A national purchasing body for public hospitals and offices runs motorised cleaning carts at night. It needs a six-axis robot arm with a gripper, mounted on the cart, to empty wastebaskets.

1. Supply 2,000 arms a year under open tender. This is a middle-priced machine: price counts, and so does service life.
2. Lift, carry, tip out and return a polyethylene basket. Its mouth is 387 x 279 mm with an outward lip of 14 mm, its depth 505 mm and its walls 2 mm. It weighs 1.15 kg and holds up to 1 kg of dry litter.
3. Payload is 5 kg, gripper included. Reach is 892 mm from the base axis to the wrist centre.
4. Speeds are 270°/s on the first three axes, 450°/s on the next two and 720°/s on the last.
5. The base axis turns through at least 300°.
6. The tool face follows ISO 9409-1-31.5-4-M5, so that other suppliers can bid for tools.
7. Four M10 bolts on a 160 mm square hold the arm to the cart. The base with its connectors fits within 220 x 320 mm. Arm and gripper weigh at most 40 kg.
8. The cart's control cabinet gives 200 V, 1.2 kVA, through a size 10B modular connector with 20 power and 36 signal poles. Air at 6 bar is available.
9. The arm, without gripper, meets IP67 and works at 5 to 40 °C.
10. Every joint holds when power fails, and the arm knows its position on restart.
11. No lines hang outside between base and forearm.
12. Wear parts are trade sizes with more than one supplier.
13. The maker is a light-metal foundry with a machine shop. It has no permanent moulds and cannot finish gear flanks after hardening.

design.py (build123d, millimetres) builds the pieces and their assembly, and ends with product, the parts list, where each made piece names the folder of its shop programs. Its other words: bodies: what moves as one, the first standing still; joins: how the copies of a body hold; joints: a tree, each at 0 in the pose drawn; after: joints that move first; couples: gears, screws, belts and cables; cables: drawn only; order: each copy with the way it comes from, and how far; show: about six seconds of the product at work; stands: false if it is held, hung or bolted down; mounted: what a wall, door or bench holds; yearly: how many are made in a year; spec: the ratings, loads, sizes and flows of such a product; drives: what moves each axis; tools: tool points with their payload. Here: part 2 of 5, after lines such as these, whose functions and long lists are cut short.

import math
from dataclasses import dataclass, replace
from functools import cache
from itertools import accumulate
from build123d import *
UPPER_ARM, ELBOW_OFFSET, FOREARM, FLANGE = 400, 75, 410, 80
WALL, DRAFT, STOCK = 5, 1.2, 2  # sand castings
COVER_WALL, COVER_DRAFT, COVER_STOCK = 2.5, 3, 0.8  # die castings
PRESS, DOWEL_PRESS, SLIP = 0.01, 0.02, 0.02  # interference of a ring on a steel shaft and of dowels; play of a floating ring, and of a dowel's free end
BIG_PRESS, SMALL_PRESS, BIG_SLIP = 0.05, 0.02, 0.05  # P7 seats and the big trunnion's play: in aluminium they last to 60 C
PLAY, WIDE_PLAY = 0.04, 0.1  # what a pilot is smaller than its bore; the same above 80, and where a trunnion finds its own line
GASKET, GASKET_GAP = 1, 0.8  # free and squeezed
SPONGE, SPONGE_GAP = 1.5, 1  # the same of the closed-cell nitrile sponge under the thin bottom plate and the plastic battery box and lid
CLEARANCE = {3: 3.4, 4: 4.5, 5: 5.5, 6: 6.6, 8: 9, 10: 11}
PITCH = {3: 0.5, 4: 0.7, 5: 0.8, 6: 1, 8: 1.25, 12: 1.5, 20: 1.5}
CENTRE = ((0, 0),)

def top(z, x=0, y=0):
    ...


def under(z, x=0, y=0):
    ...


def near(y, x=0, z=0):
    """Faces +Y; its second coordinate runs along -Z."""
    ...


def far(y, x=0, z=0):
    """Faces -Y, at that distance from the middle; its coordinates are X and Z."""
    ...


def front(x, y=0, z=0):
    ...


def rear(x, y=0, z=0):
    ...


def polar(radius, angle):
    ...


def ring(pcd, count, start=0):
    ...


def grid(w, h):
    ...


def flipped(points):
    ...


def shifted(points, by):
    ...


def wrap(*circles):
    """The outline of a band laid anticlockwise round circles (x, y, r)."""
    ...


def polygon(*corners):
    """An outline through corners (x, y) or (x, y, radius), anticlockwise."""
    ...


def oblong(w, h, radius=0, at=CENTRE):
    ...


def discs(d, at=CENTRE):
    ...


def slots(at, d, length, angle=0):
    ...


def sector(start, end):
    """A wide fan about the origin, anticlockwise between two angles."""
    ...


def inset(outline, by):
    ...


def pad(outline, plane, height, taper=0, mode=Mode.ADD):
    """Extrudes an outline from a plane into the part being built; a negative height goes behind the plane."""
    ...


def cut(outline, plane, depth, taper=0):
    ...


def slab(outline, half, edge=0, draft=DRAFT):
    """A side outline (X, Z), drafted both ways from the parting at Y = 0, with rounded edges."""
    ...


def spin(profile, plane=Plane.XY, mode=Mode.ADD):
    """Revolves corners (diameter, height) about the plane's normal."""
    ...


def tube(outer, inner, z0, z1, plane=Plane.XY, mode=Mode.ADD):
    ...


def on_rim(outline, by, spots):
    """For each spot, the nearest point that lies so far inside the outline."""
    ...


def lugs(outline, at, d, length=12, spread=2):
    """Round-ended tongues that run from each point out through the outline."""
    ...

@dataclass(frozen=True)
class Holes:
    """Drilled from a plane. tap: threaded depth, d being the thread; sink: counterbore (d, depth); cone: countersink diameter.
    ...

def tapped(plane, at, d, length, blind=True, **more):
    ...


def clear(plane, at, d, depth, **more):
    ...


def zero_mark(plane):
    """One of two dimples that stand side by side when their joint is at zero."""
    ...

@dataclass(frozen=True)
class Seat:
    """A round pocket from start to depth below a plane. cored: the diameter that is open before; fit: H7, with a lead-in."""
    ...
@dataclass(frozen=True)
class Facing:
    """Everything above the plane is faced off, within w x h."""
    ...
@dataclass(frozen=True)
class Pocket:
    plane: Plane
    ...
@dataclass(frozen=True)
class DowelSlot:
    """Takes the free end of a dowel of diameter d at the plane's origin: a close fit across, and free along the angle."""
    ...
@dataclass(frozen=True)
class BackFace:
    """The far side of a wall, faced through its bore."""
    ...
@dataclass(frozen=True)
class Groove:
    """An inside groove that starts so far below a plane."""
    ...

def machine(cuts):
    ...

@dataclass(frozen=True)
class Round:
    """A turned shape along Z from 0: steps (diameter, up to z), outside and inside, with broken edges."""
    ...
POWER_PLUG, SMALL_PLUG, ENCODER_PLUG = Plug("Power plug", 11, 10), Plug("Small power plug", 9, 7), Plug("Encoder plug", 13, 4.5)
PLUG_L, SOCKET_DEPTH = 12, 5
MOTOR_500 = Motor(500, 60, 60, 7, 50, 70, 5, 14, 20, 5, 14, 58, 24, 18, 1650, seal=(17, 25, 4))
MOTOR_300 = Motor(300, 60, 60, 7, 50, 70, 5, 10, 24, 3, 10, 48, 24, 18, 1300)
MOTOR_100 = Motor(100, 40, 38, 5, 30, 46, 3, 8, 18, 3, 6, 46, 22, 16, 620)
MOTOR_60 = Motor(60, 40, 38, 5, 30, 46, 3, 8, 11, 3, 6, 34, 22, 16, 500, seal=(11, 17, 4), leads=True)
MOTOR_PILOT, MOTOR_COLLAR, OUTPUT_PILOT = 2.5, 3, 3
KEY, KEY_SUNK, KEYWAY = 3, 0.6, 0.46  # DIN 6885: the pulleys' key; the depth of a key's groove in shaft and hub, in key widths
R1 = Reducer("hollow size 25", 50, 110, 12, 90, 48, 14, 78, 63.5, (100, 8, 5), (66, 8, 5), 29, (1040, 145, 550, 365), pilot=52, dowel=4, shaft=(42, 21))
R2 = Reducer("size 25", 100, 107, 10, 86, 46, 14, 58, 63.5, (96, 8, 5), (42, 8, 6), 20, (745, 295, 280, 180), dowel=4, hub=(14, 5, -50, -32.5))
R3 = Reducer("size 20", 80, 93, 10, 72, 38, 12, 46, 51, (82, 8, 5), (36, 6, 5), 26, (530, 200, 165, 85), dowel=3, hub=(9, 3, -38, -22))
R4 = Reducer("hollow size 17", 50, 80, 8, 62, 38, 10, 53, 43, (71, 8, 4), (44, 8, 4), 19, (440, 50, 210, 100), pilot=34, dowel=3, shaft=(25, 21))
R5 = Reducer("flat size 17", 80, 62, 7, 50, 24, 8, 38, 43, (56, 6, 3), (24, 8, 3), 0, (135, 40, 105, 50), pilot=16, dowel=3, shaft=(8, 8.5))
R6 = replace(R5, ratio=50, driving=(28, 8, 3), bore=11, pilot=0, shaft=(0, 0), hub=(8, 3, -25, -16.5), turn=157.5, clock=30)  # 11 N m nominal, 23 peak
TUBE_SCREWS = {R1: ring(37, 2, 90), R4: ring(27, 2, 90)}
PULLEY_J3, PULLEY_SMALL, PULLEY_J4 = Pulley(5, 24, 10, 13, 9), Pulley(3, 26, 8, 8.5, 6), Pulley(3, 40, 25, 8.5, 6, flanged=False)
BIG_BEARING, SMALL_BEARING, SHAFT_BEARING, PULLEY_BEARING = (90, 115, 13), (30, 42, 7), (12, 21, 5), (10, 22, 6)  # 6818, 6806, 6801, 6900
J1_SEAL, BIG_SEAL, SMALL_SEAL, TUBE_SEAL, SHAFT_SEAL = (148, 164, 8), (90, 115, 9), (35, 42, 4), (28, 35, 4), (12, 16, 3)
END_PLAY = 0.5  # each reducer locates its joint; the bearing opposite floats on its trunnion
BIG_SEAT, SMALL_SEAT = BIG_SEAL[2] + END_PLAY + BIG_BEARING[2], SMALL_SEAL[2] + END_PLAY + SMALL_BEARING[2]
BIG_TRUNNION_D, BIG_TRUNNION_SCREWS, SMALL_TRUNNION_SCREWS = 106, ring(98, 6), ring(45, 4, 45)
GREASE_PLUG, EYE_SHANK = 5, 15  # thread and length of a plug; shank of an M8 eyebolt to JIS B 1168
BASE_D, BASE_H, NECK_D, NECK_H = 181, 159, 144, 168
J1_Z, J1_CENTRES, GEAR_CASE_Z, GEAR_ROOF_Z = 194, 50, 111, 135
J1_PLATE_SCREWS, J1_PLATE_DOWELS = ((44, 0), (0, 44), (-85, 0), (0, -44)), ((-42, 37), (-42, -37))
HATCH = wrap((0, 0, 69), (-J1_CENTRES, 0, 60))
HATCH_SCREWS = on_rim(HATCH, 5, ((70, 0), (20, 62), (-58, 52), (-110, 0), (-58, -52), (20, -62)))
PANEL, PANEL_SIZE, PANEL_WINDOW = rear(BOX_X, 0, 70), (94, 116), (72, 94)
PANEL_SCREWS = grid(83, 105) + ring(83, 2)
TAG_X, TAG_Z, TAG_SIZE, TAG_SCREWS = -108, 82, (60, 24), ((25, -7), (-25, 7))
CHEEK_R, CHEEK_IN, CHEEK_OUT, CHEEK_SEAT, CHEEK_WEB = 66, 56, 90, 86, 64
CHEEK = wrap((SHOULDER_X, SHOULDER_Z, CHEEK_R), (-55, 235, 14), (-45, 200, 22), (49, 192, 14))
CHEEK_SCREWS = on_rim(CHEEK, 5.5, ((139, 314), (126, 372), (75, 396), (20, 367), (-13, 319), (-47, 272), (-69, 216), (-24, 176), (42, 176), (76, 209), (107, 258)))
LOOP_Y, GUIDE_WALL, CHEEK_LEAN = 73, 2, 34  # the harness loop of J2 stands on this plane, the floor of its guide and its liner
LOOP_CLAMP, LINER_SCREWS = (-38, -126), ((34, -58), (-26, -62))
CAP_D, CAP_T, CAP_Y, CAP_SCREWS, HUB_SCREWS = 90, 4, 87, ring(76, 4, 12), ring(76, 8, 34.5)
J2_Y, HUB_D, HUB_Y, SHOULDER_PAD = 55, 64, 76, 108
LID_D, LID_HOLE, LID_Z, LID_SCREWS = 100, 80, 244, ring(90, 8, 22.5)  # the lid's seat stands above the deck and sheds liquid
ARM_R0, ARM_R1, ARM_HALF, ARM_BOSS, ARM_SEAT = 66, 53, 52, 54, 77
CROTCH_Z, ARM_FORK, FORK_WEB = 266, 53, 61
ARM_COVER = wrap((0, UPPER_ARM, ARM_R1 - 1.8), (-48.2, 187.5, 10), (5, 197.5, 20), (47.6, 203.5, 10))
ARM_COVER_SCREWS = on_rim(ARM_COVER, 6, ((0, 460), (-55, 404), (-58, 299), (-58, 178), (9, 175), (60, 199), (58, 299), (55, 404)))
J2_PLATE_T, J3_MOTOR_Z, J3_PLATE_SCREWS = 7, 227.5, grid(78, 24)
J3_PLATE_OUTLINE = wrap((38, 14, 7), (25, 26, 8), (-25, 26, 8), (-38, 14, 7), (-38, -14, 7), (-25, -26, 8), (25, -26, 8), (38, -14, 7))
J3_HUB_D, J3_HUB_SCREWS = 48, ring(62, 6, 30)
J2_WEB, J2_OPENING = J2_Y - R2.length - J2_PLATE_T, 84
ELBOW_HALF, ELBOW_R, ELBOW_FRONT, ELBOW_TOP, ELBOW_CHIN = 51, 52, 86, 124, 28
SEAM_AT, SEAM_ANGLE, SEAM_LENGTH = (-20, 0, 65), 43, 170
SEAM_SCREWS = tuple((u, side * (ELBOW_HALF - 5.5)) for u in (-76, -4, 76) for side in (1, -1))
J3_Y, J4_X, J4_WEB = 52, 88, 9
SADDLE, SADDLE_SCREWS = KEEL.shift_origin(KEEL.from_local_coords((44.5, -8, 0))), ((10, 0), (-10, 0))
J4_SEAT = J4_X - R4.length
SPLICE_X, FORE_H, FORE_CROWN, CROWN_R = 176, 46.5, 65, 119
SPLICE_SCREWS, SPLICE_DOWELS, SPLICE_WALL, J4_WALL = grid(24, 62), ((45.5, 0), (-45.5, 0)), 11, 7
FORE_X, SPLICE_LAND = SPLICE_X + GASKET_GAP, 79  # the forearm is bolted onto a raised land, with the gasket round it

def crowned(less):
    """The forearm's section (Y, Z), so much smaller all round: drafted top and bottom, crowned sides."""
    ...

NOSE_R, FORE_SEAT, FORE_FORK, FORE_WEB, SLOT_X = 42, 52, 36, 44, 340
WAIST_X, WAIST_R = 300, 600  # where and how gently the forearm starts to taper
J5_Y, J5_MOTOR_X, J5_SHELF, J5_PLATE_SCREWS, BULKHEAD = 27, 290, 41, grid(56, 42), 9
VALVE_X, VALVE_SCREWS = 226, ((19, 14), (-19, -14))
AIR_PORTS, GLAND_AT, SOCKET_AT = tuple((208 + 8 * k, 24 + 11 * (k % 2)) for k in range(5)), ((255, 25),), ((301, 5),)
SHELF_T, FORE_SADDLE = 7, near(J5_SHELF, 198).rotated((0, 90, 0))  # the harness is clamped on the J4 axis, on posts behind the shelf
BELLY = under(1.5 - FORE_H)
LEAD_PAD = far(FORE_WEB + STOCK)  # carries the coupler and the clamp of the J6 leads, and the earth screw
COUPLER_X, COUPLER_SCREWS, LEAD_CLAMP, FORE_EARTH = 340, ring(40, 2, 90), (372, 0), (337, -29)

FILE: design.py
def fore_side(less, start):
    """The forearm's side outline (X, Z) from start to the nose, so much smaller at its edges."""
    high, nose = FORE_H - less, NOSE_R - less
    centre, reach = Vector(WAIST_X, FORE_H - WAIST_R), Vector(FOREARM - WAIST_X, WAIST_R - FORE_H)
    out = Vector(polar(1, math.degrees(math.atan2(reach.Y, reach.X) + math.acos((WAIST_R - NOSE_R) / reach.length))))
    a, b = centre + out * (WAIST_R - less), Vector(FOREARM, 0) + out * nose
    with BuildSketch() as sketch:
        with BuildLine():
            Polyline((WAIST_X, high), (start, high), (start, -high), (WAIST_X, -high))
            TangentArc((WAIST_X, -high), (a.X, -a.Y), tangent=(1, 0))
            Line((a.X, -a.Y), (b.X, -b.Y))
            ThreePointArc((b.X, -b.Y), (FOREARM + nose, 0), b)
            Line(b, a)
            TangentArc(a, (WAIST_X, high), tangent=a - b)
        make_face()
    return sketch.sketch


FORE_COVER = fore_side(1.2, FORE_X)
FORE_COVER_SCREWS = on_rim(FORE_COVER, 4.8, [(x, way * z) for x, z in ((183, 41), (288, 41), (352, 39), (392, 37), (430, 30)) for way in (1, -1)] + [(450, 0)])
FORE_GAP = polygon((SLOT_X, -70), (475, -70), (475, 70), (SLOT_X, 70))
FORE_CUTS = {
    "near cover seat": Facing(near(FORE_SEAT, 314), 290, 100),
    "shelf": Pocket(near(J5_SHELF + STOCK, 260), oblong(136, 58, 7), STOCK),
    "motor window": Pocket(near(J5_SHELF, J5_MOTOR_X), oblong(46, 42, 7), 9),
    "motor plate screws": tapped(near(J5_SHELF, J5_MOTOR_X), J5_PLATE_SCREWS, 4, SHELF_T, False),
    "valve window": Pocket(near(J5_SHELF, VALVE_X), oblong(28, 18, 5.5), 9),
    "valve screws": tapped(near(J5_SHELF, VALVE_X), VALVE_SCREWS, 3, SHELF_T, False),
    "saddle screws": clear(FORE_SADDLE, SADDLE_SCREWS, 4, SHELF_T),
    "reducer face": Seat(near(FORE_SEAT, FOREARM), R5.od + 1, FORE_SEAT - FORE_WEB),
    "reducer bore": Seat(near(FORE_WEB, FOREARM), R5.body, FORE_WEB - FORE_FORK + 1, fit=True),
    "reducer screws": tapped(near(FORE_WEB, FOREARM), R5.holes, 3, FORE_WEB - FORE_FORK, False),
    "near cover screws": tapped(near(FORE_SEAT), FORE_COVER_SCREWS, 3, 6),
    "far cover seat": Facing(far(FORE_SEAT, 314), 290, 100),
    "trunnion face": Seat(far(FORE_SEAT, FOREARM), R5.od + 1, FORE_SEAT - FORE_WEB),
    "trunnion bore": Seat(far(FORE_WEB, FOREARM), SMALL_SEAL[0], FORE_WEB - FORE_FORK + 1, fit=True),
    "trunnion screws": tapped(far(FORE_WEB, FOREARM), SMALL_TRUNNION_SCREWS, 4, FORE_WEB - FORE_FORK, False),
    "far cover screws": tapped(far(FORE_SEAT), FORE_COVER_SCREWS, 3, 6),
    "coupler screws": tapped(LEAD_PAD, shifted(COUPLER_SCREWS, (COUPLER_X, 0)) + (LEAD_CLAMP,), 3, 6.5),
    "earth": tapped(LEAD_PAD, (FORE_EARTH,), 4, 8.1),
    "zero mark": zero_mark(front(FOREARM + NOSE_R - 0.8, -FORE_FORK - 3)),
    "rear": Facing(rear(FORE_X), 112, 100, 3.5),
    "cable way": Seat(rear(FORE_X), 48, BULKHEAD + 4),
    "screw seat": BackFace(rear(FORE_X), 79, 48, BULKHEAD),
    "splice screws": clear(rear(FORE_X), SPLICE_SCREWS, 6, BULKHEAD),
    "splice dowel": Holes(rear(FORE_X, *SPLICE_DOWELS[0]), CENTRE, 5 + SLIP, 7, ream=True, blind=True),
    "dowel slot": DowelSlot(rear(FORE_X, *SPLICE_DOWELS[1]), 5, 5),
    "driver holes": Holes(front(SLOT_X + 1), SPLICE_SCREWS, 11, 9),  # plugged
    "air ports": tapped(BELLY, AIR_PORTS, 5, 6, False, sink=(10, 0)),
    "gland": tapped(BELLY, GLAND_AT, 12, 6, False, sink=(18, 0)),
    "socket": tapped(BELLY, SOCKET_AT, 20, 6, False, sink=(30, 0)),
}


@cache
def fore_body():
    with BuildPart() as part:
        add(slab(fore_side(0, FORE_X - 3.2), FORE_SEAT + STOCK))
        add(slab(FORE_GAP, FORE_FORK), mode=Mode.SUBTRACT)
    return part.part


@cache
def fore_room():
    start, rim = FORE_X + BULKHEAD + STOCK, FORE_SEAT + STOCK
    with BuildPart() as part:
        pad(fore_side(WALL + 0.5, start), far(0), FORE_WEB - 2, DRAFT)
        split(bisect_by=front(SLOT_X - 6), keep=Keep.BOTTOM)
        pad(fore_side(10.5, start + 1), far(rim), FORE_FORK + WALL - rim, DRAFT)
        pad(discs(72), far(FORE_FORK, FOREARM), FORE_WEB - FORE_FORK + STOCK, 5, Mode.SUBTRACT)
        pad(discs(31), far(FORE_FORK, FOREARM), FORE_WEB - FORE_FORK + STOCK, DRAFT)
        mirror(about=Plane.XZ)
        pad(oblong(150, 100), near(J5_SHELF - SHELF_T, 275), SHELF_T + STOCK, DRAFT, Mode.SUBTRACT)
        pad(oblong(32, 11, 3), FORE_SADDLE.offset(-SHELF_T), SHELF_T + STOCK, DRAFT, Mode.SUBTRACT)
        pad(discs(12, (*FORE_CUTS["coupler screws"].at, FORE_EARTH)), far(FORE_FORK), FORE_WEB - FORE_FORK + STOCK, 3, Mode.SUBTRACT)
    return part.part


def make_forearm():
    with BuildPart() as part:
        add(fore_body())
        add(fore_room(), mode=Mode.SUBTRACT)
        machine(FORE_CUTS)
    return part.part


# ---------------------------------------------------------------- wrist body
WRIST_R, WRIST_HALF, WRIST_D, WRIST_FRONT, WRIST_WALL_Y = 39, 34, 69, 46, 22.5
RING_X, WRIST_MOUTH = 44, 51  # the seat of the wrist ring, and the cast opening before it
WRIST_RIB, WRIST_RIB_T = polygon((2, -33), (9, -46, 8), (36, -52, 5), (41, -32)), 8
WRIST_CUTS = {
    "near side": Facing(near(WRIST_HALF, 6), 96, 84),
    "reducer recess": Seat(near(WRIST_HALF), R5.body + 2, WRIST_HALF - J5_Y),
    "pilot": Seat(near(J5_Y), R5.pilot, 8, fit=True),
    "output screws": clear(near(J5_Y), R5.taps, 3, 7),
    "dowel": Holes(near(J5_Y), flipped(R5.pin), R5.dowel - DOWEL_PRESS, 7, ream=True),
    "far side": Facing(far(WRIST_HALF, 6), 96, 84),
    "bearing bore": Seat(far(WRIST_HALF), SMALL_BEARING[1] - SMALL_PRESS, SMALL_SEAT, cored=32, fit=True),
    "driver way": Seat(far(WRIST_HALF), 38, 15, start=SMALL_SEAT, cored=32),
    "screw seat": Seat(far(STOCK - WRIST_WALL_Y), 35, STOCK),
    "front": Facing(front(WRIST_FRONT), 74, 74, 3.5),
    "ring seat": Seat(front(WRIST_FRONT), R6.od, WRIST_FRONT - RING_X, cored=36, fit=True),
    "motor pocket": Pocket(front(RING_X), oblong(41.6, 45, 5.2), 9),
    "ring screws": tapped(front(RING_X), R6.holes, 3, 10),
    "zero mark": zero_mark(far(WRIST_HALF, NOSE_R + 1.5)),
}


@cache
def wrist_body():
    with BuildPart() as part:
        add(slab(discs(2 * WRIST_R), WRIST_HALF + STOCK, 4))
        spin(((0, 0), (WRIST_D, 0), (WRIST_D, WRIST_FRONT + 5), (0, WRIST_FRONT + 5)), front(0))
        for way in (1, -1):
            split(bisect_by=Plane((WRIST_FRONT + 3, 0, 0), z_dir=(*polar(1, way * DRAFT), 0)), keep=Keep.BOTTOM)
        add(slab(WRIST_RIB, WRIST_RIB_T / 2, draft=3))
        cut(discs(R5.body - 2), near(WRIST_HALF + STOCK), WRIST_HALF - J5_Y, 5)
    return part.part


@cache
def wrist_room():
    with BuildPart() as part:
        add(slab(discs(2 * WRIST_R - 11), WRIST_WALL_Y - STOCK, 3))
        split(bisect_by=front(22), keep=Keep.BOTTOM)
        pad(oblong(40.6, 44, 8), front(15), 22)
        pad(oblong(38, 41, 8), front(15), WRIST_FRONT - 14)
        pad(discs(WRIST_MOUTH), front(WRIST_FRONT), 5)
        pad(discs(35), far(0), WRIST_HALF + STOCK, DRAFT)
    return part.part


def make_wrist_body():
    with BuildPart() as part:
        add(wrist_body())
        add(wrist_room(), mode=Mode.SUBTRACT)
        machine(WRIST_CUTS)
    return part.part


# ---------------------------------------------------------------- die-cast covers: seat on z = 0, outside up
COVER_RIM, COVER_FLANGE, NOTCH_D = 3.5, 4, 8.4
ARM_ROOF = (((0, 170, 17), (0, 284, 17)), ((0, 284, 17), (0, 452, 12)))  # creased across the middle
TURRET_ROOF, TURRET_NOTCH = (((0, 0, 28), (0, 1, 28)),), (9, 2, 2)  # its small notches let the J2 loop pass
ELBOW_ROOF = (((-85, 0, 5), (-34, 0, 40)), ((-34, 0, 40), (71, 0, 17)), ((71, 0, 17), (85, 0, 5)))
TURRET_COVER, ELBOW_COVER = inset(CHEEK, 1.8), oblong(SEAM_LENGTH, 2 * ELBOW_HALF, 7)
FORE_COVER_FLANGE, SPARE_SEATS = 2.2, ring(71, 2, 90)


def cover_cuts(outline, holes):
    box = outline.bounding_box()
    return {"seat": Facing(under(0, *tuple(box.center())[:2]), box.size.X + 2, box.size.Y + 2, COVER_STOCK), "screws": holes}


ARM_COVER_CUTS = cover_cuts(ARM_COVER, clear(under(0), flipped(ARM_COVER_SCREWS), 4, COVER_FLANGE))
TURRET_COVER_CUTS = cover_cuts(TURRET_COVER, clear(under(0), flipped(CHEEK_SCREWS), 3, COVER_FLANGE))
ELBOW_COVER_CUTS = cover_cuts(ELBOW_COVER, clear(under(0), SEAM_SCREWS, 4, COVER_FLANGE))
FORE_COVER_CUTS = cover_cuts(FORE_COVER, clear(under(0), FORE_COVER_SCREWS, 3, FORE_COVER_FLANGE + 3)) | {
    "screw seats": clear(top(FORE_COVER_FLANGE + 3), FORE_COVER_SCREWS, 3, 3, sink=(7, 3)),
    "spare seats": Pocket(top(FORE_COVER_FLANGE + 4, FOREARM), discs(5, SPARE_SEATS), 2)}


def roofed(outline, roof, lower, edge):
    with BuildPart() as part:
        pad(outline, top(-COVER_STOCK), max(p[2] for slope in roof for p in slope) + 2, COVER_DRAFT)
        for a, b in roof:
            along = Vector(b) - Vector(a)
            split(bisect_by=Plane(a, z_dir=along.cross(Vector(0, 0, 1).cross(along))).offset(-lower), keep=Keep.BOTTOM)
        sides = [f for f in part.faces() if abs(f.normal_at().Z) < 0.2]
        fillet([e for f in sides for e in f.edges() if e.bounding_box().min.Z > 0], edge)
    return part.part


def hood(outline, roof, screws, edge, notch=(NOTCH_D + 4, COVER_WALL, COVER_DRAFT)):
    """The outside and the room of a cover whose screws lie in notches (width 40 above the flange, wall, draft)."""
    width, wall, draft = notch
    with BuildPart() as outer:
        add(roofed(outline, roof, 0, edge))
        cut(lugs(outline, screws, width), top(COVER_FLANGE + 40), 40, draft)
    with BuildPart() as room:
        add(roofed(inset(outline, COVER_RIM), roof, COVER_WALL, max(edge - COVER_RIM, 1)))
        cut(lugs(outline, screws, width + 2 * wall), top(COVER_FLANGE + 40), 46, draft)
    return outer.part, room.part


@cache
def arm_hood():
    return hood(ARM_COVER, ARM_ROOF, ARM_COVER_SCREWS, 10)


@cache
def turret_hood():
    return hood(TURRET_COVER, TURRET_ROOF, CHEEK_SCREWS, 7, TURRET_NOTCH)


@cache
def elbow_hood():
    return hood(ELBOW_COVER, ELBOW_ROOF, SEAM_SCREWS, 4.5)


def crown(less):
    """A barrel vault along the forearm that ends in a dome over J5."""
    radius, centre = CROWN_R - less, FORE_CROWN - FORE_SEAT - GASKET_GAP - CROWN_R
    with BuildPart() as part:
        with BuildSketch(top(centre)):
            with BuildLine():
                Polyline((FOREARM + radius, 0), (0, 0), (0, radius), (FOREARM, radius))
                CenterArc((FOREARM, 0), radius, 0, 90)
            make_face()
        revolve(axis=Axis((0, 0, centre), (1, 0, 0)))
    return part.part


@cache
def fore_hood():
    with BuildPart() as outer:
        pad(FORE_COVER, top(-COVER_STOCK), 14, 2)
        add(crown(0), mode=Mode.INTERSECT)
    with BuildPart() as room:
        pad(fore_side(10, FORE_X + COVER_RIM), top(-COVER_STOCK), 14, 4)
        add(crown(COVER_WALL), mode=Mode.INTERSECT)
    return outer.part, room.part


def cover(outer, room, cuts):
    with BuildPart() as part:
        add(outer)
        add(room, mode=Mode.SUBTRACT)
        machine(cuts)
    return part.part


@cache
def make_harness_cover():
    return cover(*arm_hood(), ARM_COVER_CUTS)


def make_belt_cover():
    with BuildPart() as part:
        add(make_harness_cover())
        mirror(about=Plane.XZ, mode=Mode.REPLACE)
    return part.part


def make_turret_cover():
    return cover(*turret_hood(), TURRET_COVER_CUTS)


def make_elbow_cover():
    return cover(*elbow_hood(), ELBOW_COVER_CUTS)


def make_forearm_cover():
    return cover(*fore_hood(), FORE_COVER_CUTS)


# ---------------------------------------------------------------- moulded J2 cable guide and loop liner
# The harness crosses J2 as a flat band. It passes over the liner's arch, hangs in one rolling bend between the liner's walls, and winds onto the guide's drum.
# The guide turns with the upper arm. Its sleeve (-Z) lines the trunnion, and its drum (+Z) stands on the flange from the saddle round to the window.
GUIDE_DRAFT, GUIDE_BORE, GUIDE_D, GUIDE_SLEEVE, GUIDE_DRUM = 0.6, 79, 86, 41, (60.4, 65, 36)
GUIDE_POST, POST_R, GUIDE_CLAMP, GUIDE_WINDOW, J2_SOCKETS = 70, 36, 55, (-69, 45), -55
GUIDE_POSTS = tuple(polar(POST_R, angle) for angle in (GUIDE_CLAMP, 195, 283))
LINER_ARCH, LINER_MOUTH, LINER_RIM, LINER_BEND = GUIDE_D / 2 + 1, 54.5, 55.5, (6, -86, 46)  # radii about J2; the circle that the bend fills at its lowest
LINER_GAP = 15  # the arch ends so many degrees before the mouth
GUIDE_ROOT = GUIDE_WALL / 2  # the radius with which a wall stands on its floor


def circles(part, z, *diameters):
    """A part's round edges of these diameters at a height."""
    return [e for e in part.edges().filter_by(GeomType.CIRCLE) if abs(e.arc_center.Z - z) < 0.01 and any(abs(2 * e.radius - d) < 0.01 for d in diameters)]


def make_j2_cable_guide():
    sleeve = GUIDE_BORE + 2 * GUIDE_WALL
    with BuildPart() as part:
        pad(discs(GUIDE_D) - discs(GUIDE_DRUM[0]), top(0), GUIDE_WALL)
        pad(discs(GUIDE_DRUM[1]) - discs(GUIDE_DRUM[0]) & sector(GUIDE_CLAMP + 9, GUIDE_WINDOW[0] + 360), top(GUIDE_WALL), GUIDE_DRUM[2], GUIDE_DRAFT)
        pad(discs(sleeve) - discs(GUIDE_BORE), top(0), -GUIDE_SLEEVE, GUIDE_DRAFT)
        fillet(circles(part, GUIDE_WALL, GUIDE_DRUM[1]) + circles(part, 0, GUIDE_BORE, sleeve), GUIDE_ROOT)
        cut(discs(GUIDE_BORE) & sector(*GUIDE_WINDOW), top(GUIDE_WALL), GUIDE_WALL + GUIDE_ROOT)
        fillet(circles(part, GUIDE_WALL, GUIDE_BORE), 1.5)
        pad(discs(8, GUIDE_POSTS) - discs(CLEARANCE[3], GUIDE_POSTS), top(0), GUIDE_POST - J2_WEB - LOOP_Y + GUIDE_WALL, GUIDE_DRAFT)
        clear(top(GUIDE_WALL), GUIDE_POSTS, 3, GUIDE_WALL, cone=6.8).apply()
    return part.part


def make_j2_loop_liner():
    """A tray whose wall runs in a spiral: over the drum, down one side, round the bend and up the other side, outside the band."""
    x, y, r = LINER_BEND
    inner, outer = (wrap((0, 0, radius), LINER_BEND) for radius in (LINER_ARCH, LINER_MOUTH))
    band_side = polygon((x, 0), (x, 2 * y), (2 * r, 2 * y), (2 * r, 0))
    wall = (inset(inner, -GUIDE_WALL) - inner - band_side - sector(-5, LINER_GAP)) + (inset(outer, -GUIDE_WALL) - outer & band_side)
    floor = wrap((0, 0, LINER_RIM), (*LOOP_CLAMP, 7.5), (x, y, r + GUIDE_WALL)) + wall - discs(2 * LINER_ARCH)
    with BuildPart() as part:
        pad(discs(-4 * y), top(0), GUIDE_WALL)
        pad(wall, top(GUIDE_WALL), GUIDE_DRUM[2], GUIDE_DRAFT)
        root = part.faces().filter_by(Axis.Z).sort_by(Axis.Z)[1].inner_wires().edges()
        fillet([e for e in root if abs(e.length - GUIDE_WALL) > 0.01], GUIDE_ROOT)
        pad(floor, top(0), GUIDE_WALL + GUIDE_DRUM[2], mode=Mode.INTERSECT)
        clear(top(GUIDE_WALL), (LOOP_CLAMP, *LINER_SCREWS), 3, GUIDE_WALL, cone=6.8).apply()
    return part.part


# ---------------------------------------------------------------- turned pieces
def turned(shape, cuts):
    with BuildPart() as part:
        shape.apply()
        machine(cuts)
    return part.part


# the tubes keep the harness off the spinning input shafts; the lips of the J1 seals run on the tube and the ring
TUBE_FLANGE, TUBE_PILOT = 2, 18
J1_TUBE = Round(((44, TUBE_FLANGE), (R1.bore - PLAY, TUBE_PILOT), (TUBE_SEAL[0], 96)), ((25, 96),), 0.6)
J4_TUBE = Round(((33.5, TUBE_FLANGE), (R4.bore - PLAY, TUBE_PILOT - 2), (18.4, 74)), ((16.5, 74),), 0.3)
TUBE_CUTS = {r: {"screws": clear(under(0), screws, 3, TUBE_FLANGE)} for r, screws in TUBE_SCREWS.items()}
SEAL_RING = Round(((J1_SEAL[0], NECK_H - BASE_H),), ((NECK_D, NECK_H - BASE_H),), 0.6)

CAP = Round(((CAP_D, CAP_T),), edge=0.8)
CAP_CUTS = {"screws": clear(top(CAP_T), CAP_SCREWS, 4, CAP_T, cone=9)}

HUB_FLANGE, HUB_L, HUB_FLOOR = CAP_Y - HUB_Y, CAP_Y - J2_Y, 8
J2_HUB = Round(((CAP_D, HUB_FLANGE), (HUB_D - PLAY, HUB_L), (R2.bore - PLAY, HUB_L + 3)), ((54, HUB_L - HUB_FLOOR), (0, HUB_L + 3)))
J2_HUB_CUTS = {
    "flange screws": clear(under(0), HUB_SCREWS, 5, HUB_FLANGE, sink=(9.5, 5.5)),
    "cap screws": tapped(under(0), CAP_SCREWS, 4, HUB_FLANGE, False),
    "output screws": clear(under(HUB_L - HUB_FLOOR), R2.taps, 6, HUB_FLOOR),
    "dowel": Holes(under(HUB_L - HUB_FLOOR), R2.pin, R2.dowel - DOWEL_PRESS, HUB_FLOOR, ream=True),
    "grease port": tapped(under(HUB_L - HUB_FLOOR), CENTRE, GREASE_PLUG, HUB_FLOOR + 3, False),
}

# the hub reaches through the reducer's output, so that the input shaft's bearings stand 24.5 apart
J3_HUB_Y, J3_NOSE, J3_HUB_L, J3_BEARINGS_Y = 71, 5, 38, (38.5, 62.5)

J3_HUB = Round(((26, J3_NOSE), (74, J3_HUB_Y - FORK_WEB), (J3_HUB_D - PLAY, J3_HUB_Y - J3_Y), (R3.bore - PLAY, J3_HUB_L)),
               ((PULLEY_BEARING[1] + SLIP, 18), (SHAFT_BEARING[1] + SLIP, J3_HUB_Y - J3_BEARINGS_Y[0]), (18.5, J3_HUB_Y - J3_BEARINGS_Y[0] + 0.8),
                (14, J3_HUB_L - SHAFT_SEAL[2]), (SHAFT_SEAL[1], J3_HUB_L)), 0.3)
J3_GROOVE = Groove(under(0), 23, 1.4, 1.1)  # DIN 472, bore 22
J3_HUB_CUTS = {
    "flange screws": clear(under(J3_NOSE), J3_HUB_SCREWS, 5, 5),
    "output screws": clear(under(J3_NOSE), R3.taps, 5, 14, sink=(9.2, 6)),
    "dowel": Holes(under(J3_NOSE), R3.pin, R3.dowel - DOWEL_PRESS, 14, ream=True),
}

# the end screw clamps the wave generator against the first shoulder; then come the seal's track, the journals with a collar between, and the pulley's seat
J3_SHAFT_Y, J3_PULLEY_Y, J3_KEY_Z = 14.5, 72, (8, 64)
J3_JOURNALS = tuple(y - J3_SHAFT_Y for y in J3_BEARINGS_Y)
J3_SHAFT = Round(((R3.hub[0] - PLAY, J3_Y + R3.hub[3] - J3_SHAFT_Y), (SHAFT_SEAL[0] - PLAY, J3_JOURNALS[0] - 1), (SHAFT_BEARING[0] + PRESS, J3_JOURNALS[0] + SHAFT_BEARING[2]),
                  (14, J3_JOURNALS[1] - 3), (12.5, J3_JOURNALS[1]), (PULLEY_BEARING[0] + PRESS, J3_JOURNALS[1] + PULLEY_BEARING[2] + 1), (PULLEY_J3.bore - SLIP, 70.5)), edge=0.3)
J3_SHAFT_CUTS = {
    "keyway": Pocket(front(R3.hub[0] / 2, 0, J3_KEY_Z[0]), wrap((0, -3.5, KEY / 2), (0, 3.5, KEY / 2)), KEY * KEY_SUNK),
    "pulley keyway": Pocket(front(PULLEY_J3.bore / 2, 0, J3_KEY_Z[1]), wrap((0, -3.5, KEY / 2), (0, 3.5, KEY / 2)), KEY * KEY_SUNK),
    "end screw": tapped(under(0), CENTRE, 3, 7),
}

BIG_FLANGE, SMALL_FLANGE = 4, 4
BIG_L, SMALL_L = BIG_FLANGE + CHEEK_WEB - ARM_BOSS + BIG_SEAT, SMALL_FLANGE + FORK_WEB - ELBOW_HALF + SMALL_SEAT
BIG_TRUNNION = Round(((BIG_TRUNNION_D, BIG_FLANGE), (BIG_BEARING[0] - BIG_SLIP, BIG_L)), ((GUIDE_BORE + 2 * GUIDE_WALL + 1.5, BIG_L),), 0.6)
BIG_TRUNNION_CUTS = {"screws": clear(under(0), BIG_TRUNNION_SCREWS, 4, BIG_FLANGE)}
SMALL_TRUNNION = Round(((54, SMALL_FLANGE), (SMALL_SEAL[0] - WIDE_PLAY, SMALL_L - SMALL_BEARING[2] - END_PLAY), (SMALL_BEARING[0] - SLIP, SMALL_L)),
                       ((25, SMALL_L),), 0.6)
SMALL_TRUNNION_CUTS = {"screws": clear(under(0), SMALL_TRUNNION_SCREWS, 4, SMALL_FLANGE)}

J2_PLATE = Round(((R2.od - WIDE_PLAY, J2_PLATE_T),), ((MOTOR_500.pilot, 2.8), (30, J2_PLATE_T)))
J2_PLATE_CUTS = {
    "reducer screws": clear(under(0), R2.holes, 5, J2_PLATE_T),
    "motor screws": tapped(under(0), ring(MOTOR_500.pcd, 4, J2_SOCKETS + 45), 5, J2_PLATE_T, False),
    "guide posts": tapped(under(0), GUIDE_POSTS, 3, J2_PLATE_T, False),
}

# each gear's teeth are thinned by BACKLASH, which covers the scatter of the centres and the growth in hardening
MODULE, GEAR_TEETH, PINION_TEETH, BACKLASH, GEAR_WEB, GEAR_SCREWS = 1.25, 52, 28, 0.06, 9, ring(35.5, 6)
GEAR = Round(((MODULE * (GEAR_TEETH + 2), 12),), ((R1.bore, GEAR_WEB), (R1.shaft[0], 12)), 0.3)
GEAR_CUTS = {"screws": clear(under(0), GEAR_SCREWS, 3, GEAR_WEB)}
PINION = Round(((26, 6.5), (MODULE * (PINION_TEETH + 2), 17.5)), ((MOTOR_500.shaft, 17.5),), 0.3)
PINION_KEYWAY = 9.3  # DIN 6885, from the axis

RING_FLOOR, RING_L, RING_GAP = 4, 29, 0.1  # the reducer's screws clamp the floor to the wrist body, and the skirt stands clear
J6_X = RING_X + RING_FLOOR + R6.length
WRIST_RING = Round(((R6.od - PLAY, WRIST_FRONT + RING_GAP - RING_X), (WRIST_D, RING_L)), ((MOTOR_60.pilot, RING_FLOOR), (R6.od, RING_L)))
WRIST_RING_CUTS = {
    "reducer screws": clear(under(0), R6.holes, 3, RING_FLOOR),
    "motor screws": tapped(under(0), MOTOR_60.holes, 3, RING_FLOOR, False),
    "zero mark": zero_mark(top(RING_L, -(WRIST_D + R6.od) / 4)),
}

# ISO 9409-1-31.5-4-M5: pilot 40, recess 20 H7, four M5 and a 5 H7 dowel hole on a circle of 31.5
ISO_SCREWS, ISO_DOWEL, ISO_RECESS, FLANGE_T = ring(31.5, 4, 45), ((15.75, 0),), 20, FLANGE - J6_X
FLANGE_SINK_D, FLANGE_SINK, ISO_DOWEL_DEPTH = 6, 3.2, 6  # counterbores to DIN 74 Km 3, which leave a wall to the M5 threads
TOOL_FLANGE = Round(((40, FLANGE_T), (R6.bore - PLAY, FLANGE_T + 2)), ((ISO_RECESS, 4), (0, FLANGE_T + 2)), 0.3)
TOOL_FLANGE_CUTS = {
    "output screws": clear(under(0), R6.taps, 3, FLANGE_T, sink=(FLANGE_SINK_D, FLANGE_SINK)),
    "output dowel": Holes(under(0), R6.pin, R6.dowel - DOWEL_PRESS, FLANGE_T, ream=True),
    "grease port": tapped(under(4), CENTRE, GREASE_PLUG, FLANGE_T - 2, False),
    "zero mark": zero_mark(rear(-20, 0, 4)),
    "tool screws": tapped(under(0), ISO_SCREWS, 5, FLANGE_T, False),
    "dowel": Holes(under(0), ISO_DOWEL, 5, FLANGE_T, ream=True, reamed_to=ISO_DOWEL_DEPTH),
}


def make_j1_cable_tube():
    return turned(J1_TUBE, TUBE_CUTS[R1])


def make_j4_cable_tube():
    return turned(J4_TUBE, TUBE_CUTS[R4])


def make_j1_seal_ring():
    return turned(SEAL_RING, {})


def make_shoulder_cap():
    return turned(CAP, CAP_CUTS)


def make_j2_hub():
    return turned(J2_HUB, J2_HUB_CUTS)


def make_j3_hub():
    return turned(J3_HUB, J3_HUB_CUTS | {"circlip groove": J3_GROOVE})


def make_j3_input_shaft():
    return turned(J3_SHAFT, J3_SHAFT_CUTS)


def make_shoulder_trunnion():
    return turned(BIG_TRUNNION, BIG_TRUNNION_CUTS)


def make_trunnion():
    return turned(SMALL_TRUNNION, SMALL_TRUNNION_CUTS)


def make_j2_motor_plate():
    return turned(J2_PLATE, J2_PLATE_CUTS)


def make_wrist_ring():
    return turned(WRIST_RING, WRIST_RING_CUTS)


def make_tool_flange():
    return turned(TOOL_FLANGE, TOOL_FLANGE_CUTS)


def tooth_gaps(teeth):
    """The gaps of a 20 degree involute gear with a tooth on +X."""
    pitch = MODULE * teeth / 2
    base, root, tip = pitch * math.cos(math.radians(20)), pitch - 1.25 * MODULE, pitch + 1.2 * MODULE

    def unwound(r):
        angle = math.acos(min(base / r, 1))
        return math.tan(angle) - angle

    radii = [root + (tip - root) * k / 7 for k in range(8)]
    flank = [polar(r, math.degrees((math.pi * MODULE / 2 + BACKLASH) / (2 * pitch) + unwound(r) - unwound(pitch))) for r in radii]
    with BuildSketch() as gap:
        with BuildLine():
            Spline(*flank)
            Spline(*flipped(flank))
            for x, y in (flank[0], flank[-1]):
                Line((x, y), (x, -y))
        make_face()
    with BuildSketch() as sketch, PolarLocations(0, teeth, 180 / teeth):
        add(gap.sketch)
    return sketch.sketch


def make_j1_gear():
    with BuildPart() as part:
        GEAR.apply()
        machine(GEAR_CUTS)
        cut(tooth_gaps(GEAR_TEETH), top(GEAR.length), GEAR.length)
    return part.part


def make_j1_pinion():
    with BuildPart() as part:
        PINION.apply()
        cut(oblong(PINION_KEYWAY, MOTOR_500.key), top(PINION.length, PINION_KEYWAY / 2), PINION.length)
        cut(tooth_gaps(PINION_TEETH), top(PINION.length), PINION.length)
    return part.part


# ---------------------------------------------------------------- gripper: along the tool axis from the flange face
TIE_SCREWS, GRIPPER_SCREWS, MOUNT_PILOT = ring(60, 6), grid(16, 35), 48
DRUM_X, COLLAR_X, MOUNT_X, GRIPPER_X, FINGER_X = 8, 35, 46, 53, 101
DRUM_BORE, REGISTER, GRIPPER_D = 46, 2, 46
GROMMET_HOLE = 7
ADAPTER = Round(((DRUM_BORE - PLAY, REGISTER), (69, REGISTER + DRUM_X), (ISO_RECESS - PLAY, REGISTER + DRUM_X + 3)))
ADAPTER_CUTS = {
    "flange screws": clear(under(0), ISO_SCREWS, 5, REGISTER + DRUM_X, sink=(9.5, 4.5)),
    "dowel slot": DowelSlot(top(REGISTER + DRUM_X, *ISO_DOWEL[0]), 5, 4.5),  # its floor keeps the dowel in the flange
    "tie screws": tapped(under(REGISTER), TIE_SCREWS, 4, DRUM_X, False),
}
DRUM = Round(((66, COLLAR_X - DRUM_X),), ((DRUM_BORE, COLLAR_X - DRUM_X),))
DRUM_CUTS = {
    "flutes": Pocket(top(DRUM.length), lugs(discs(66), TIE_SCREWS, 7), DRUM.length),
    "cable hole": Holes(far(33, 0, 8), CENTRE, GROMMET_HOLE, 11),
}
COLLAR = Round(((74, MOUNT_X - COLLAR_X), (DRUM_BORE - PLAY, MOUNT_X - COLLAR_X + REGISTER)), ((MOUNT_PILOT, 7), (41, MOUNT_X - COLLAR_X + REGISTER)))
COLLAR_CUTS = {"tie screws": clear(under(0), TIE_SCREWS, 4, MOUNT_X - COLLAR_X)}
MOUNT = Round(((71, GRIPPER_X - MOUNT_X), (MOUNT_PILOT - PLAY, GRIPPER_X - MOUNT_X + REGISTER)))
MOUNT_CUTS = {
    "tie screws": clear(under(0), TIE_SCREWS, 4, GRIPPER_X - MOUNT_X, sink=(7.6, 2)),
    "gripper screws": clear(under(0), GRIPPER_SCREWS, 4, MOUNT.length),
    "cable hole": Holes(under(0), CENTRE, GROMMET_HOLE, MOUNT.length),
}
# The long finger reaches over the basket's rim and down inside its wall; the cylinder presses the short finger on the wall from outside
PISTON, ROD_D, RODS, JAW_TRAVEL, JAW_RESERVE = (32, 8), 8, ring(14, 2), 23, 2  # the jaw stops on the wall, short of its stroke's end
BASKET_WALL, WALL_X, WALL_SLANT, RIM_Y = 2, 141, 7, 28
GRIP = Plane(Location((WALL_X, 0, 0), (0, 0, WALL_SLANT)) * front(0).location)  # the outside of the wall; its first coordinate runs up to the rim
PAD_SIZE, PAD_AT, JAW_X, JAW_FLOOR = (40, 40), -4, FINGER_X + JAW_TRAVEL + 0.2, 2.4
FINGER_W, FINGER_ROOT, FINGER_TIP, BLADE_Y, BLADE_T, TONGUE_Y, JAW_W = 46, 10, 160, RIM_Y + 2, 9, -35, 22
FINGER_SINK = 4.2
FINGER_NOTCHES = slots(grid(16, 46), 9, 20, 90)  # the long finger's screws and their key pass through these in fingers and pads
RIM_BAR, RIM_BAR_T = oblong(8, 120, 3, ((BLADE_Y + 4, 0),)), 16  # stops the rim at both sides when the basket turns between the pads


def on_wall(along, inside, *radius):
    point = GRIP.from_local_coords((along, 0, inside))
    return point.X, point.Y, *radius


LONG_FINGER = polygon((FINGER_X, -16), (FINGER_TIP - 12, TONGUE_Y, 2), (FINGER_TIP, TONGUE_Y, 4), (FINGER_TIP - 5, BLADE_Y + BLADE_T, 8),
                      (FINGER_X + 6, BLADE_Y + BLADE_T, 6), (FINGER_X, RIM_Y - 2, 6))
THROAT = polygon((FINGER_X + FINGER_ROOT, -45, 5.2), on_wall(-45, BASKET_WALL + GASKET, 5.2), on_wall(BLADE_Y + 2, BASKET_WALL + GASKET, 5.2), (FINGER_X + FINGER_ROOT, BLADE_Y, 5.2))
NOSE = (BLADE_Y + BLADE_T + 0.1, -FINGER_W / 2 - 0.1, 14), (BLADE_Y + BLADE_T + 0.1, FINGER_W / 2 + 0.1, 14)
FINGER_HEAD = polygon((TONGUE_Y - 9, NOSE[0][1]), *NOSE, (TONGUE_Y - 9, NOSE[1][1]))
TONGUE = polygon((TONGUE_Y - 1, -PAD_SIZE[1] / 2, 9), (NOSE[0][0], -PAD_SIZE[1] / 2, 13), (NOSE[0][0], PAD_SIZE[1] / 2, 13), (TONGUE_Y - 1, PAD_SIZE[1] / 2, 9))
TONGUE_DEPTH = 25
LONG_FINGER_CUTS = {
    "throat": Pocket(top(FINGER_W / 2), THROAT, FINGER_W + 0.5),
    "lead-in": Pocket(top(FINGER_W / 2), wrap(on_wall(-26, -2.5, 5.4), on_wall(-42, 6, 5.4)), FINGER_W + 0.5),
    "jaw slot": Pocket(rear(FINGER_X, -8), oblong(54, JAW_W + 1, 3.2), FINGER_ROOT + 0.5),
    "screws": clear(front(FINGER_X + FINGER_ROOT), GRIPPER_SCREWS, 4, FINGER_ROOT, sink=(7.6, FINGER_SINK)),
    "notches": Pocket(front(FINGER_TIP), FINGER_NOTCHES, TONGUE_DEPTH),
}
SHORT_FINGER = polygon((JAW_X, -28), on_wall(-28, -GASKET - 2), on_wall(-24.5, -GASKET), on_wall(17, -GASKET), (JAW_X, 17))
SHORT_FINGER_CUTS = {
    "screws": clear(front(WALL_X), RODS, 4, WALL_X - JAW_X, sink=(8, WALL_X - JAW_X - JAW_FLOOR)),
    "notches": Pocket(front(WALL_X), FINGER_NOTCHES, FINGER_ROOT),
}


def make_tool_adapter():
    return turned(ADAPTER, ADAPTER_CUTS)


def make_tool_drum():
    return turned(DRUM, DRUM_CUTS)


def make_tool_collar():
    return turned(COLLAR, COLLAR_CUTS)


def make_gripper_mount():
    return turned(MOUNT, MOUNT_CUTS)


def make_long_finger():
    with BuildPart() as part:
        pad(LONG_FINGER, top(FINGER_W / 2), -FINGER_W)
        pad(FINGER_HEAD, front(FINGER_X), FINGER_TIP - FINGER_X, mode=Mode.INTERSECT)
        cut(discs(120) - TONGUE, front(FINGER_TIP), TONGUE_DEPTH)
        machine(LONG_FINGER_CUTS)
        pad(RIM_BAR, front(WALL_X - 2), -RIM_BAR_T)
    return part.part


def make_short_finger():
    with BuildPart() as part:
        pad(SHORT_FINGER, top(PAD_SIZE[1] / 2), -PAD_SIZE[1])
        cut(discs(120) - oblong(90, JAW_W), front(JAW_X + FINGER_ROOT), FINGER_ROOT + 1)  # leaves a stem that enters the long finger's slot
        machine(SHORT_FINGER_CUTS)
    return part.part


# ---------------------------------------------------------------- flat pieces
def flat(outline, *openings):
    with BuildSketch() as sketch:
        add(outline)
        for opening in openings:
            add(opening, mode=Mode.SUBTRACT)
    return sketch.sketch


def gasket(outline, width, screws, d):
    return flat(outline, flat(inset(outline, width), discs(CLEARANCE[d] + 7, screws)), discs(CLEARANCE[d], screws))


@dataclass(frozen=True)
class Sheet:
    blank: Sketch
    thickness: float
    cuts: dict = None

    def solid(self):
        with BuildPart() as part:
            pad(self.blank, top(0), self.thickness)
            machine(self.cuts or {})
        return part.part


def motor_plate(blank, thickness, motor, at=(0, 0), **more):
    face = top(thickness, *at)
    cuts = {"pilot": Seat(face, motor.pilot, thickness + 0.5, cored=motor.pilot - 2, fit=True), "motor screws": tapped(face, motor.holes, motor.screw, thickness, False)}
    return Sheet(flat(blank, discs(motor.pilot - 2, (at,))), thickness, cuts | more)


J4_MOTOR_AT, J4_MOTOR_X, J4_POSTS = (-16.5, -31.3), 21, tuple(polar(26, a) for a in (-10, 70, 150))
J4_POST, J4_SLIDE, J4_MOUTH = J4_SEAT - J4_MOTOR_X - 4, 62, 30  # the plate slides toward 62 degrees, and lifts off the harness through its mouth
PLUG_AT, PLUG_SCREWS, PLUG_WINDOW, PLUG_FLANGE = (0, 26), grid(83, 32), (65, 35, 2), 5  # bulkhead housing of size 10B
BATTERY_AT, BATTERY_WINDOW, INLETS = (-11, -23), (34.5, 34.5, 4), ((22, -12), (22, -30))
BATTERY_SCREWS, HOLDER_SCREWS, HOLDER_FLANGE = ((0, 22), (0, -22)), ((14, 22), (-14, -22)), 2.5
PLUG_FACE, BATTERY_FACE = flat(oblong(93, 43, 3), discs(CLEARANCE[4], PLUG_SCREWS)), flat(oblong(43, 53, 4), discs(CLEARANCE[3], BATTERY_SCREWS))
BOARD_X, BOARD_SIZE, BOARD_SCREWS, BOARD_T, BOARD_POST = 12, (56, 72), grid(48, 64), 1.6, 10
BOARD_IN, BOARD_OUT, BOARD_ENCODERS = (-21, -21), (21, 0), tuple((-2, 8 * k - 20) for k in range(6))  # headers: cells, controller, J1 to J6
SADDLE_H, SADDLE_LIFT, SADDLE_W, SADDLE_POST = 8, 18.5, 8, 15  # a harness saddle's foot, the height and width of its loop; its posts in the forearm
# an angle under the J1 motor plate holds a saddle beside the motor, where the J1 loop begins, so far below the plate
BRACKET_T, BRACKET_W, BRACKET_CORNER, BRACKET_DROP, BRACKET_LEG, BRACKET_TOE, BRACKET_SCREWS = 2, 32, 3, 30, 47, 38, ((31, 10), (31, -10))
BASE_SADDLE_AT = (-21, 69)
BRACKET_FACE = Plane(rear(SADDLE_LIFT, 0, BRACKET_DROP).location * Rot(0, 0, 90))
BRACKET_TAPS = shifted([(v, -u) for u, v in BRACKET_SCREWS], BASE_SADDLE_AT)

J1_PLATE = motor_plate(flat(wrap((0, 0, 51), (-J1_CENTRES, 0, 43)), discs(TUBE_SEAL[0] + 2.5), discs(CLEARANCE[5], J1_PLATE_SCREWS)), 5, MOTOR_500, (-J1_CENTRES, 0),
                       seal=Seat(top(5), TUBE_SEAL[1], TUBE_SEAL[2], cored=TUBE_SEAL[0] + 2, fit=True), dowel=Holes(top(5), J1_PLATE_DOWELS[:1], 4 + SLIP, 5, ream=True),
                       slot=DowelSlot(top(5, *J1_PLATE_DOWELS[1]), 4, 5.5, 90), bracket=tapped(top(5), BRACKET_TAPS, 4, 5, False))
J3_PLATE = motor_plate(flat(J3_PLATE_OUTLINE, slots(J3_PLATE_SCREWS, 4.5, 7, 90)), 5, MOTOR_300)
J4_PLATE = motor_plate(flat(wrap(*[(*p, 7) for p in J4_POSTS], (*J4_MOTOR_AT, 2)) + oblong(41, 41, 4, (J4_MOTOR_AT,)),
                            slots(CENTRE, R4.bore + 1, R4.bore + 5, J4_SLIDE), slots((polar(30, J4_MOUTH),), R4.bore + 1, 76, J4_MOUTH),
                            slots(J4_POSTS, 4.5, 8.5, J4_SLIDE)), 4, MOTOR_100, J4_MOTOR_AT)
J5_PLATE = motor_plate(flat(oblong(69, 54, 6), slots(J5_PLATE_SCREWS, 4.5, 6.5)), 4, MOTOR_100)
CONNECTOR_PLATE = Sheet(flat(oblong(*PANEL_SIZE, 5), oblong(*PLUG_WINDOW, (PLUG_AT,)), oblong(*BATTERY_WINDOW, (BATTERY_AT,)), discs(CLEARANCE[4], PANEL_SCREWS)), 4, {
    "plug screws": tapped(top(4, *PLUG_AT), PLUG_SCREWS, 4, 4, False),
    "battery screws": tapped(top(4, *BATTERY_AT), BATTERY_SCREWS + HOLDER_SCREWS, 3, 4, False),
    "air inlets": tapped(top(4), INLETS, 5, 4, False)})
BOTTOM_PLATE = Sheet(flat(HATCH, discs(CLEARANCE[4], HATCH_SCREWS), discs(4.2, shifted(BOARD_SCREWS, (BOARD_X, 0)))), 2)
TURRET_LID = Sheet(flat(discs(LID_D), discs(CLEARANCE[4], LID_SCREWS)), 4)
RATING_PLATE = Sheet(flat(oblong(*TAG_SIZE, 2), discs(CLEARANCE[3], TAG_SCREWS)), 1)
BOARD = Sheet(flat(oblong(*BOARD_SIZE), discs(3.2, BOARD_SCREWS)), BOARD_T)
ARM_GASKET = Sheet(gasket(ARM_COVER, 5, ARM_COVER_SCREWS, 4), GASKET)
FORE_GASKET = Sheet(gasket(FORE_COVER, 5, FORE_COVER_SCREWS, 3), GASKET)
TURRET_GASKET = Sheet(gasket(TURRET_COVER, 5, CHEEK_SCREWS, 3), GASKET)
ELBOW_GASKET = Sheet(gasket(ELBOW_COVER, 5, SEAM_SCREWS, 4), GASKET)
PANEL_GASKET = Sheet(gasket(oblong(*PANEL_SIZE, 5), 4.5, PANEL_SCREWS + shifted(PLUG_SCREWS, PLUG_AT), 4), GASKET)
BOTTOM_GASKET = Sheet(gasket(HATCH, 7, HATCH_SCREWS, 4), SPONGE)
LID_GASKET = Sheet(gasket(discs(LID_D), 5, LID_SCREWS, 4), GASKET)
CONNECTOR_GASKET = Sheet(flat(PLUG_FACE, oblong(*PLUG_WINDOW)), GASKET)
BATTERY_GASKET = Sheet(flat(BATTERY_FACE, oblong(*BATTERY_WINDOW), discs(CLEARANCE[3], HOLDER_SCREWS)), SPONGE)
FINGER_PAD = Sheet(flat(oblong(*PAD_SIZE, 3, ((PAD_AT, 0),)), FINGER_NOTCHES), GASKET)
SPLICE_BAND = 3  # so narrow that a seventh of the screws' force squeezes it, and the rest clamps the land
SPLICE_GASKET = Sheet(flat(crowned(0.2), flat(crowned(0.2 + SPLICE_BAND), oblong(SPLICE_BAND, 2 * FORE_H, 0, ring(2 * FORE_SEAT - SPLICE_BAND, 2)))), GASKET)


def make_j1_motor_plate():
    return J1_PLATE.solid()


def make_j3_motor_plate():
    return J3_PLATE.solid()


def make_j4_motor_plate():
    return J4_PLATE.solid()


def make_j5_motor_plate():
    return J5_PLATE.solid()


def make_saddle_bracket():
    back = SADDLE_LIFT + BRACKET_T
    section = polygon((SADDLE_LIFT, 0, 2 * BRACKET_T), (BRACKET_TOE, 0), (BRACKET_TOE, BRACKET_T), (back, BRACKET_T, BRACKET_T), (back, BRACKET_LEG), (SADDLE_LIFT, BRACKET_LEG))
    with BuildPart() as part:
        pad(section, far(-BRACKET_W / 2), BRACKET_W)
        fillet(part.edges().filter_by(Axis.Z).group_by(Axis.X)[-1] + part.edges().filter_by(Axis.X).group_by(Axis.Z)[-1], BRACKET_CORNER)
        clear(top(BRACKET_T), BRACKET_SCREWS, 4, BRACKET_T).apply()
        clear(BRACKET_FACE, SADDLE_SCREWS, 4, BRACKET_T).apply()
    return part.part


def make_connector_plate():
    return CONNECTOR_PLATE.solid()


def make_bottom_plate():
    return BOTTOM_PLATE.solid()


def make_turret_lid():
    return TURRET_LID.solid()


def make_rating_plate():
    return RATING_PLATE.solid()


def make_battery_board():
    return BOARD.solid()


def make_arm_gasket():
    return ARM_GASKET.solid()


def make_forearm_gasket():
    return FORE_GASKET.solid()


def make_turret_gasket():
    return TURRET_GASKET.solid()


def make_elbow_gasket():
    return ELBOW_GASKET.solid()


def make_panel_gasket():
    return PANEL_GASKET.solid()


def make_bottom_gasket():
    return BOTTOM_GASKET.solid()


def make_lid_gasket():
    return LID_GASKET.solid()


def make_connector_gasket():
    return CONNECTOR_GASKET.solid()


def make_battery_gasket():
    return BATTERY_GASKET.solid()


def make_finger_pad():
    return FINGER_PAD.solid()


def make_splice_gasket():
    return SPLICE_GASKET.solid()


# ---------------------------------------------------------------- bought pieces
def regular(across_flats, sides):
    with BuildSketch() as sketch:
        RegularPolygon(across_flats / 2, sides, major_radius=False, rotation=180 / sides)
    return sketch.sketch


def rod(d, z0, z1, plane=Plane.XY, mode=Mode.ADD):
    tube(d, 0, z0, z1, plane, mode)


def thread(d, start, end, at=CENTRE, male=False):
    return [{"male": male, "d": d, "pitch": PITCH[d], "from": [*p, start], "to": [*p, end]} for p in at]


END_SCREW = {5: 4, 3: 3}  # thread in the shaft's end, by key


def key_seat(m):
    """The floor of the key's groove in a motor's shaft."""
    return front(m.shaft / 2 - KEY_SUNK * m.key, 0, m.reach - 1 - m.key_length / 2)


def input_key_seat(r):
    """The same in a reducer's input shaft."""
    return front(r.shaft[0] / 2 - KEY_SUNK * KEY, 0, 4 - r.length - r.shaft[1])


def make_stator(m):
    """Flange, end shields and wound stator."""
    with BuildPart() as part:
        pad(oblong(m.square, m.square) & discs(m.pcd + m.screw + 4), top(0), -m.flange)
        cut(discs(CLEARANCE[m.screw], m.holes), top(0), m.flange)
        pad(regular(m.body, 8), top(-m.flange), m.flange - m.stator)
        rod(m.pilot - PLAY, 0, MOTOR_PILOT)
        rod(m.shaft + 3.1, -m.stator, MOTOR_PILOT, mode=Mode.SUBTRACT)
        rod(m.body / 2 + 1, 6 - m.stator, -8, mode=Mode.SUBTRACT)
        if m.seal:
            cut(discs(m.seal[1]), top(MOTOR_PILOT), m.seal[2])
    return part.part


def make_rotor(m):
    """Shaft with magnets, brake disc and code disc."""
    tail = -m.stator - m.brake
    with BuildPart() as part:
        rod(m.shaft - 0.01, MOTOR_COLLAR, m.reach)
        rod(m.shaft + 3, tail - 5, MOTOR_COLLAR)
        rod(m.body / 2, 6.1 - m.stator, -8.1)
        rod(0.7 * m.body, tail + 4, tail + 7)
        rod(0.6 * m.body, tail - 6, tail - 5)
        pad(slots(CENTRE, m.key, m.key_length, 90), key_seat(m), m.key, mode=Mode.SUBTRACT)
        if m.seal:
            rod(END_SCREW[m.key], m.reach - 10, m.reach, mode=Mode.SUBTRACT)
    return part.part


LATCH, CATCH, CATCH_Z = 0.8, 0.5, 2  # thickness of a plug's latch, height and place of its barb


def plug_shape(p, play=0):
    """A plug's outside, keyed by its cut corner, with the barb on -X; with play, its socket."""
    w, h = p.w / 2 + play, p.h / 2 + play
    with BuildPart() as part:
        pad(polygon((-w, -h), (w, -h), (w, h - 2), (w - 2, h), (-w, h)), top(0), PLUG_L)
        pad(polygon((-w, 0), (-w, CATCH_Z + play), (-w - CATCH, CATCH_Z + play)), far(-1.5 - play), 3 + 2 * play)
    return part.part


def make_plug(p):
    """A slit frees the latch, which is squeezed to let go."""
    with BuildPart() as part:
        add(plug_shape(p))
        pad(oblong(LATCH, p.h), top(0, 1.5 * LATCH - p.w / 2), PLUG_L - 1.5, mode=Mode.SUBTRACT)
    return part.part


def outlet(m, k):
    """Cuts a motor's k-th socket, or the channel in which its leads lie while it is pushed into the wrist."""
    plug, floor = m.sockets[k]
    if m.leads:
        cut(oblong(11, 2 * m.brake - 6), front(m.body / 2, 0, -m.stator - m.brake), 3.8)
    else:
        add(floor.location * plug_shape(plug, 0.05), mode=Mode.SUBTRACT)


def make_brake(m):
    tail = -m.stator - m.brake
    with BuildPart() as part:
        tube(m.body - 1, m.shaft + 4, tail, -m.stator)
        rod(0.7 * m.body + 2, tail + 3.8, tail + 7.2, mode=Mode.SUBTRACT)
        outlet(m, 0)
    return part.part


def make_encoder(m):
    tail = -m.stator - m.brake
    with BuildPart() as part:
        rod(m.body - 4, tail - m.encoder, tail)
        fillet(part.edges().sort_by(Axis.Z)[0], 2)
        rod(m.body - 10, tail - 8, tail, mode=Mode.SUBTRACT)
        outlet(m, 1)
    return part.part


COUPLER_SIZE, COUPLER_H, COUPLER_EAR = (12, 30), 10, 3
COUPLER_SOCKETS = [[(plug, end(way * (COUPLER_SIZE[0] / 2 - SOCKET_DEPTH), y, COUPLER_H / 2)) for plug, y in ((SMALL_PLUG, 7), (ENCODER_PLUG, -6))]
                   for end, way in ((rear, -1), (front, 1))]


def make_coupler():
    """Joins the harness to the leads of the J6 motor."""
    with BuildPart() as part:
        pad(oblong(*COUPLER_SIZE), top(0), COUPLER_H)
        pad(flat(wrap(*[(*p, 4) for p in COUPLER_SCREWS]), discs(CLEARANCE[3], COUPLER_SCREWS)), top(0), COUPLER_EAR)
        add([floor.location * plug_shape(plug, 0.05) for side in COUPLER_SOCKETS for plug, floor in side], mode=Mode.SUBTRACT)
    return part.part

def raceway(r, gap):
    """The vee in which the crossed rollers run."""
    middle = -r.bearing / 2 - 2.5
    return [(r.output + 2 * gap, middle - 2), (r.output + 4 + 2 * gap, middle), (r.output + 2 * gap, middle + 2)]


def make_circular_spline(r):
    """The flanged housing with the rigid, inside-toothed ring."""
    back, nose, d = -r.length, -r.bearing - 1, r.od - PLAY
    shield = r.shaft[0] + 0.1 if r.shaft[0] else r.gear + 0.2
    relief = max(r.output, r.gear + 2) + 0.5
    with BuildPart() as part:
        spin(((shield, back), (d, back), (d, back + r.flange), (r.body - PLAY, back + r.flange), (r.body - PLAY, nose), (relief, nose), (relief, nose - 1.5),
              (r.gear + 2, nose - 2.5), (r.gear + 2, back + 9), (r.gear + 0.2, back + 9), (r.gear + 0.2, back + 2.5), (shield, back + 2)))
        pad(discs(CLEARANCE[r.fixing[2]], r.holes), top(back), r.flange, mode=Mode.SUBTRACT)
        if r is R4:
            pad(discs(4, J4_POSTS), top(back), 8, mode=Mode.SUBTRACT)
    return part.part


def make_roller_ring(r):
    nose = -r.bearing - 1
    with BuildPart() as part:
        spin(((r.body - PLAY, nose), (r.body - PLAY, -1), (r.output + 4, -1), (r.output + 4, -4), (r.output + 0.1, -4), *raceway(r, 0.05)[::-1], (r.output + 0.1, nose)))
    return part.part


def make_output_seal(r):
    with BuildPart() as part:
        lip, rim = r.output - 0.4, r.output + 4.2
        spin(((lip, -3.5), (lip + 2, -2.5), (rim - 1.5, -4), (rim, -4), (rim, -1.2), (lip + 1.5, -1.2), (lip, -2.5)))
    return part.part
